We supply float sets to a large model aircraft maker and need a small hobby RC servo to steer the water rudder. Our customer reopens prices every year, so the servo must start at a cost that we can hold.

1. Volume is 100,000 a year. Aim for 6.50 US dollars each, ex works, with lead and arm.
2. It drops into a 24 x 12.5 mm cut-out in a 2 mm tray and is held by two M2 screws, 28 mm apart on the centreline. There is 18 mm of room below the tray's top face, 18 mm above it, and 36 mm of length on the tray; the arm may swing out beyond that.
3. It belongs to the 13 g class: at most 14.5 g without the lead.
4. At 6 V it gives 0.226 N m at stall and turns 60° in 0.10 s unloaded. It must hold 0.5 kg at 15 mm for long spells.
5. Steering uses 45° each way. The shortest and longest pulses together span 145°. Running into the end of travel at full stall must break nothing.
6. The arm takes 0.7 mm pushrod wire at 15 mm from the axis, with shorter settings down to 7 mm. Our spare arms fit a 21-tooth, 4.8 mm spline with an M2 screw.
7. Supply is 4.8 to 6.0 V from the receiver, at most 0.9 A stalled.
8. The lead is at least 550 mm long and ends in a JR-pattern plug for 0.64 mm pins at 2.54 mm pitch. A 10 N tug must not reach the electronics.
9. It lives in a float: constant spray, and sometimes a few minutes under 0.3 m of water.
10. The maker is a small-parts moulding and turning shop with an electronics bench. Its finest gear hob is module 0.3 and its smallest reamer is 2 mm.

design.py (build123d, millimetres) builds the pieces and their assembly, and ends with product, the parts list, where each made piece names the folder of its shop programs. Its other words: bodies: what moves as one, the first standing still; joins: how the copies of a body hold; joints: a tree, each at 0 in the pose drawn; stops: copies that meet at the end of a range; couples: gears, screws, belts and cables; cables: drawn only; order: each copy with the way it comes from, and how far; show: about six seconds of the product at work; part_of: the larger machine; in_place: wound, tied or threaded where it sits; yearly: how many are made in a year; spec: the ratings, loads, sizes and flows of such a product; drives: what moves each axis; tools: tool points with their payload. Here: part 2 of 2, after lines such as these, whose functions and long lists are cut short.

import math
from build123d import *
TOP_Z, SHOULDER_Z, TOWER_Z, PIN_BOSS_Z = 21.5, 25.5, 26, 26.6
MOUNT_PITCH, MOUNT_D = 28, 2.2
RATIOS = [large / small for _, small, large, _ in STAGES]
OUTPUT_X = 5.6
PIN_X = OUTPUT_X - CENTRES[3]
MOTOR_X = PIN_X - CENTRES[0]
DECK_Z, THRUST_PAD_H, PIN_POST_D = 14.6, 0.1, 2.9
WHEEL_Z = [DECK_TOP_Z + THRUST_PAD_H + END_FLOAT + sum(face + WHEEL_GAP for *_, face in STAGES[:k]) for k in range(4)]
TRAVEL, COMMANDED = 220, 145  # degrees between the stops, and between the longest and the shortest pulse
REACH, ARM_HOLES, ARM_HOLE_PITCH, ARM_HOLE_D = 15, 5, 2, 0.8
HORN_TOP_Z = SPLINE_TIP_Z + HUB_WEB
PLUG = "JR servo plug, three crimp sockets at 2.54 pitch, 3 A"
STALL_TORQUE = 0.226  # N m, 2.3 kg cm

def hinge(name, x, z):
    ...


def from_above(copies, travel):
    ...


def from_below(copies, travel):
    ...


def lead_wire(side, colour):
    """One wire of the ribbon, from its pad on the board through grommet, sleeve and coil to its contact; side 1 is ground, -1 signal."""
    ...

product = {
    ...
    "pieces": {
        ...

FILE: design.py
        "Plug housing": {"bought": PLUG, "material": "PA66", "finish": "#55535c plastic", "grams": 0.2},
        "Plug contact": {"bought": PLUG, "material": "phosphor bronze, gold plated", "finish": "gold", "grams": 0.06},
    },
    "bodies": {
        "case": ["Case-1"],
        "output": ["Output gear-1", "Potentiometer shaft-1", "Horn-1", "Horn screw-1"],
        "third gear": ["Third gear-1"],
        "second gear": ["Second gear-1"],
        "first gear": ["First gear-1"],
        "rotor": ["Motor rotor-1", "Motor pinion-1"],
    },
    "joins": [
        ["Motor pinion-1", "Motor rotor-1", "press"],
        ["Potentiometer shaft-1", "Output gear-1", "press"],
        ["Output bush-1", "Cover-1", "press"],
        ["Spindle bush-1", "Case-1", "press"],
        ["Potentiometer-1", "Case-1", "glue"],
        ["Motor can-1", "Case-1", "glue"],
        ["Control board-1", "Case-1", "glue"],
        ["Bottom cap-1", "Case-1", "glue"],
        ["Control board-1", "Motor can-1", "solder"],
        ["Control board-1", "Potentiometer-1", "solder"],
        ["Lead sleeve-1", "Grommet-1", "glue"],
        ["Label-1", "Cover-1", "glue"],
        ["Seam lacquer-1", "Case-1", "glue"],
        ["Seam lacquer-1", "Cover-1", "glue"],
        ["Screw lacquer-1", "Cover-1", "glue"],
        ["Screw lacquer-2", "Cover-1", "glue"],
        ["Base lacquer-1", "Case-1", "glue"],
        ["Base lacquer-1", "Bottom cap-1", "glue"],
    ],
    "joints": [
        # the range is that between the stops; pulses command only COMMANDED of it
        {**hinge("output", OUTPUT_X, SHOULDER_Z), "range": [-TRAVEL / 2, TRAVEL / 2]},
        hinge("third gear", PIN_X, WHEEL_Z[2]),
        hinge("second gear", OUTPUT_X, WHEEL_Z[1]),
        hinge("first gear", PIN_X, WHEEL_Z[0]),
        hinge("rotor", MOTOR_X, DECK_Z),
    ],
    "stops": [{"joint": "output", "at": side * TRAVEL / 2, "between": ["Output gear-1", "Cover-1"]} for side in (-1, 1)],
    "couples": [
        {"follows": "third gear", "drive": "output", "ratio": -RATIOS[3], "between": ["Third gear-1", "Output gear-1"]},
        {"follows": "second gear", "drive": "third gear", "ratio": -RATIOS[2], "between": ["Second gear-1", "Third gear-1"]},
        {"follows": "first gear", "drive": "second gear", "ratio": -RATIOS[1], "between": ["First gear-1", "Second gear-1"]},
        {"follows": "rotor", "drive": "first gear", "ratio": -RATIOS[0], "between": ["Motor pinion-1", "First gear-1"]},
    ],
    # 1.45 mN m x 262 x 60% at stall, a third of it for good; 29000 rpm / 262 is 0.09 s for 60 degrees, and gear drag may bring it to 0.10 s
    "drives": [{"joint": "output", "by": ["Motor can-1", "Motor rotor-1"], "rated": 0.075, "peak": STALL_TORQUE, "speed": 600, "brake": False}],
    "tools": [{"on": "Horn-1", "at": [OUTPUT_X, -REACH, HORN_TOP_Z], "payload_kg": 0.5}],
    # Supply: 4.8 to 6 V from the receiver (the board bears 8.4 V), 0.85 A at stall, over the lead's red and brown wires (26 AWG) to J1.
    # Motor: bridge Q1 to Q4 (2.5 A) on that rail, its high side driven through level shifters; the motor's tags are soldered into the board at M1.
    # Logic: 3.3 V, 5 mA from regulator U2, for controller U1 and the potentiometer.
    # Potentiometer: its three legs are soldered into J2, its wiper goes to U1's converter. Command: the orange wire, through R1 to U1.
    # There is no brake and no stop button: pulling the plug cuts the drive.
    "cables": [
        # the ribbon's three wires are drawn apart
        lead_wire(1, "#6b3f35"), lead_wire(0, "#dd2a0c"), lead_wire(-1, "#fb8f04"),
    ],
    "order": [
        {"group": "motor", "steps": [{"put": ["Motor can-1", "Motor rotor-1"]}, from_above(["Motor pinion-1"], 3)]},
        # the O-ring goes in packed with silicone grease, and the bush is pressed up to its shoulder behind it
        {"group": "cover", "steps": [{"put": ["Cover-1"]}, from_below(["Shaft seal-1"], 11), from_below(["Output bush-1"], 11)]},
        # the lead gets its grommet and sleeve, and is soldered to the coated board on the bench
        {"group": "lead end", "steps": [{"put": ["Grommet-1"]}, {"put": ["Lead sleeve-1"], "in_place": "threaded"}]},
        {"put": ["Case-1"]},
        from_below(["Spindle bush-1"], 16),
        from_below(["@motor"], 18),
        from_above(["Gear pin-1"], 4),
        # pin, spindle, bushes, thrust seats and all teeth get PTFE grease as they go in
        from_above(["First gear-1"], 11),
        from_above(["Second gear-1"], 10),
        from_above(["Third gear-1"], 9),
        from_above(["Output gear-1"], 15),
        from_above(["@cover"], 15),
        from_above(["Case screw-1", "Case screw-2"], 16),
        from_above(["Label-1"], 7),
        from_below(["Tower screw-1", "Tower screw-2"], 21),
        # the spline is held at neutral on an anvil, which takes the press of the potentiometer's shaft
        from_below(["Potentiometer-1", "Potentiometer shaft-1"], 14),
        # the board drops over the five legs onto its ribs as the grommet slides into its notch; the legs are soldered and varnished from this side
        from_below(["Control board-1", "@lead end"], 5),
        # tested, then shut with epoxy all round the cap and the grommet
        from_below(["Bottom cap-1"], 3),
        {"put": ["Base lacquer-1", "Seam lacquer-1", "Screw lacquer-1", "Screw lacquer-2"], "in_place": "poured"},
        from_above(["Horn-1"], 4),
        from_above(["Horn screw-1"], 6),
        {"put": ["Plug housing-1", "Plug contact-1", "Plug contact-2", "Plug contact-3"], "from": [0, 0, 1], "travel": 10},
    ],
    "show": [
        {"move": {"output": 45}, "seconds": 0.8},
        {"move": {"output": -45}, "seconds": 1},
        {"move": {"output": COMMANDED / 2}, "seconds": 1.4},
        {"move": {"output": -COMMANDED / 2}, "seconds": 1.8},
        {"move": {"output": 0}, "seconds": 1},
    ],
    "part_of": "model aircraft float set",
    "spec": {
        "grams": 13,
        "volts": 6,
        "mates": [["Cover-1", f"holes {MOUNT_PITCH}"]],
        "loads": [{"joint": "output", "newton_metres": STALL_TORQUE}],
        "work": [{"drive": "rotor", "by": "motor", "out": "output", "travel": TRAVEL, "newtons": 1000 * STALL_TORQUE, "rated": 1.45}],
    },
}
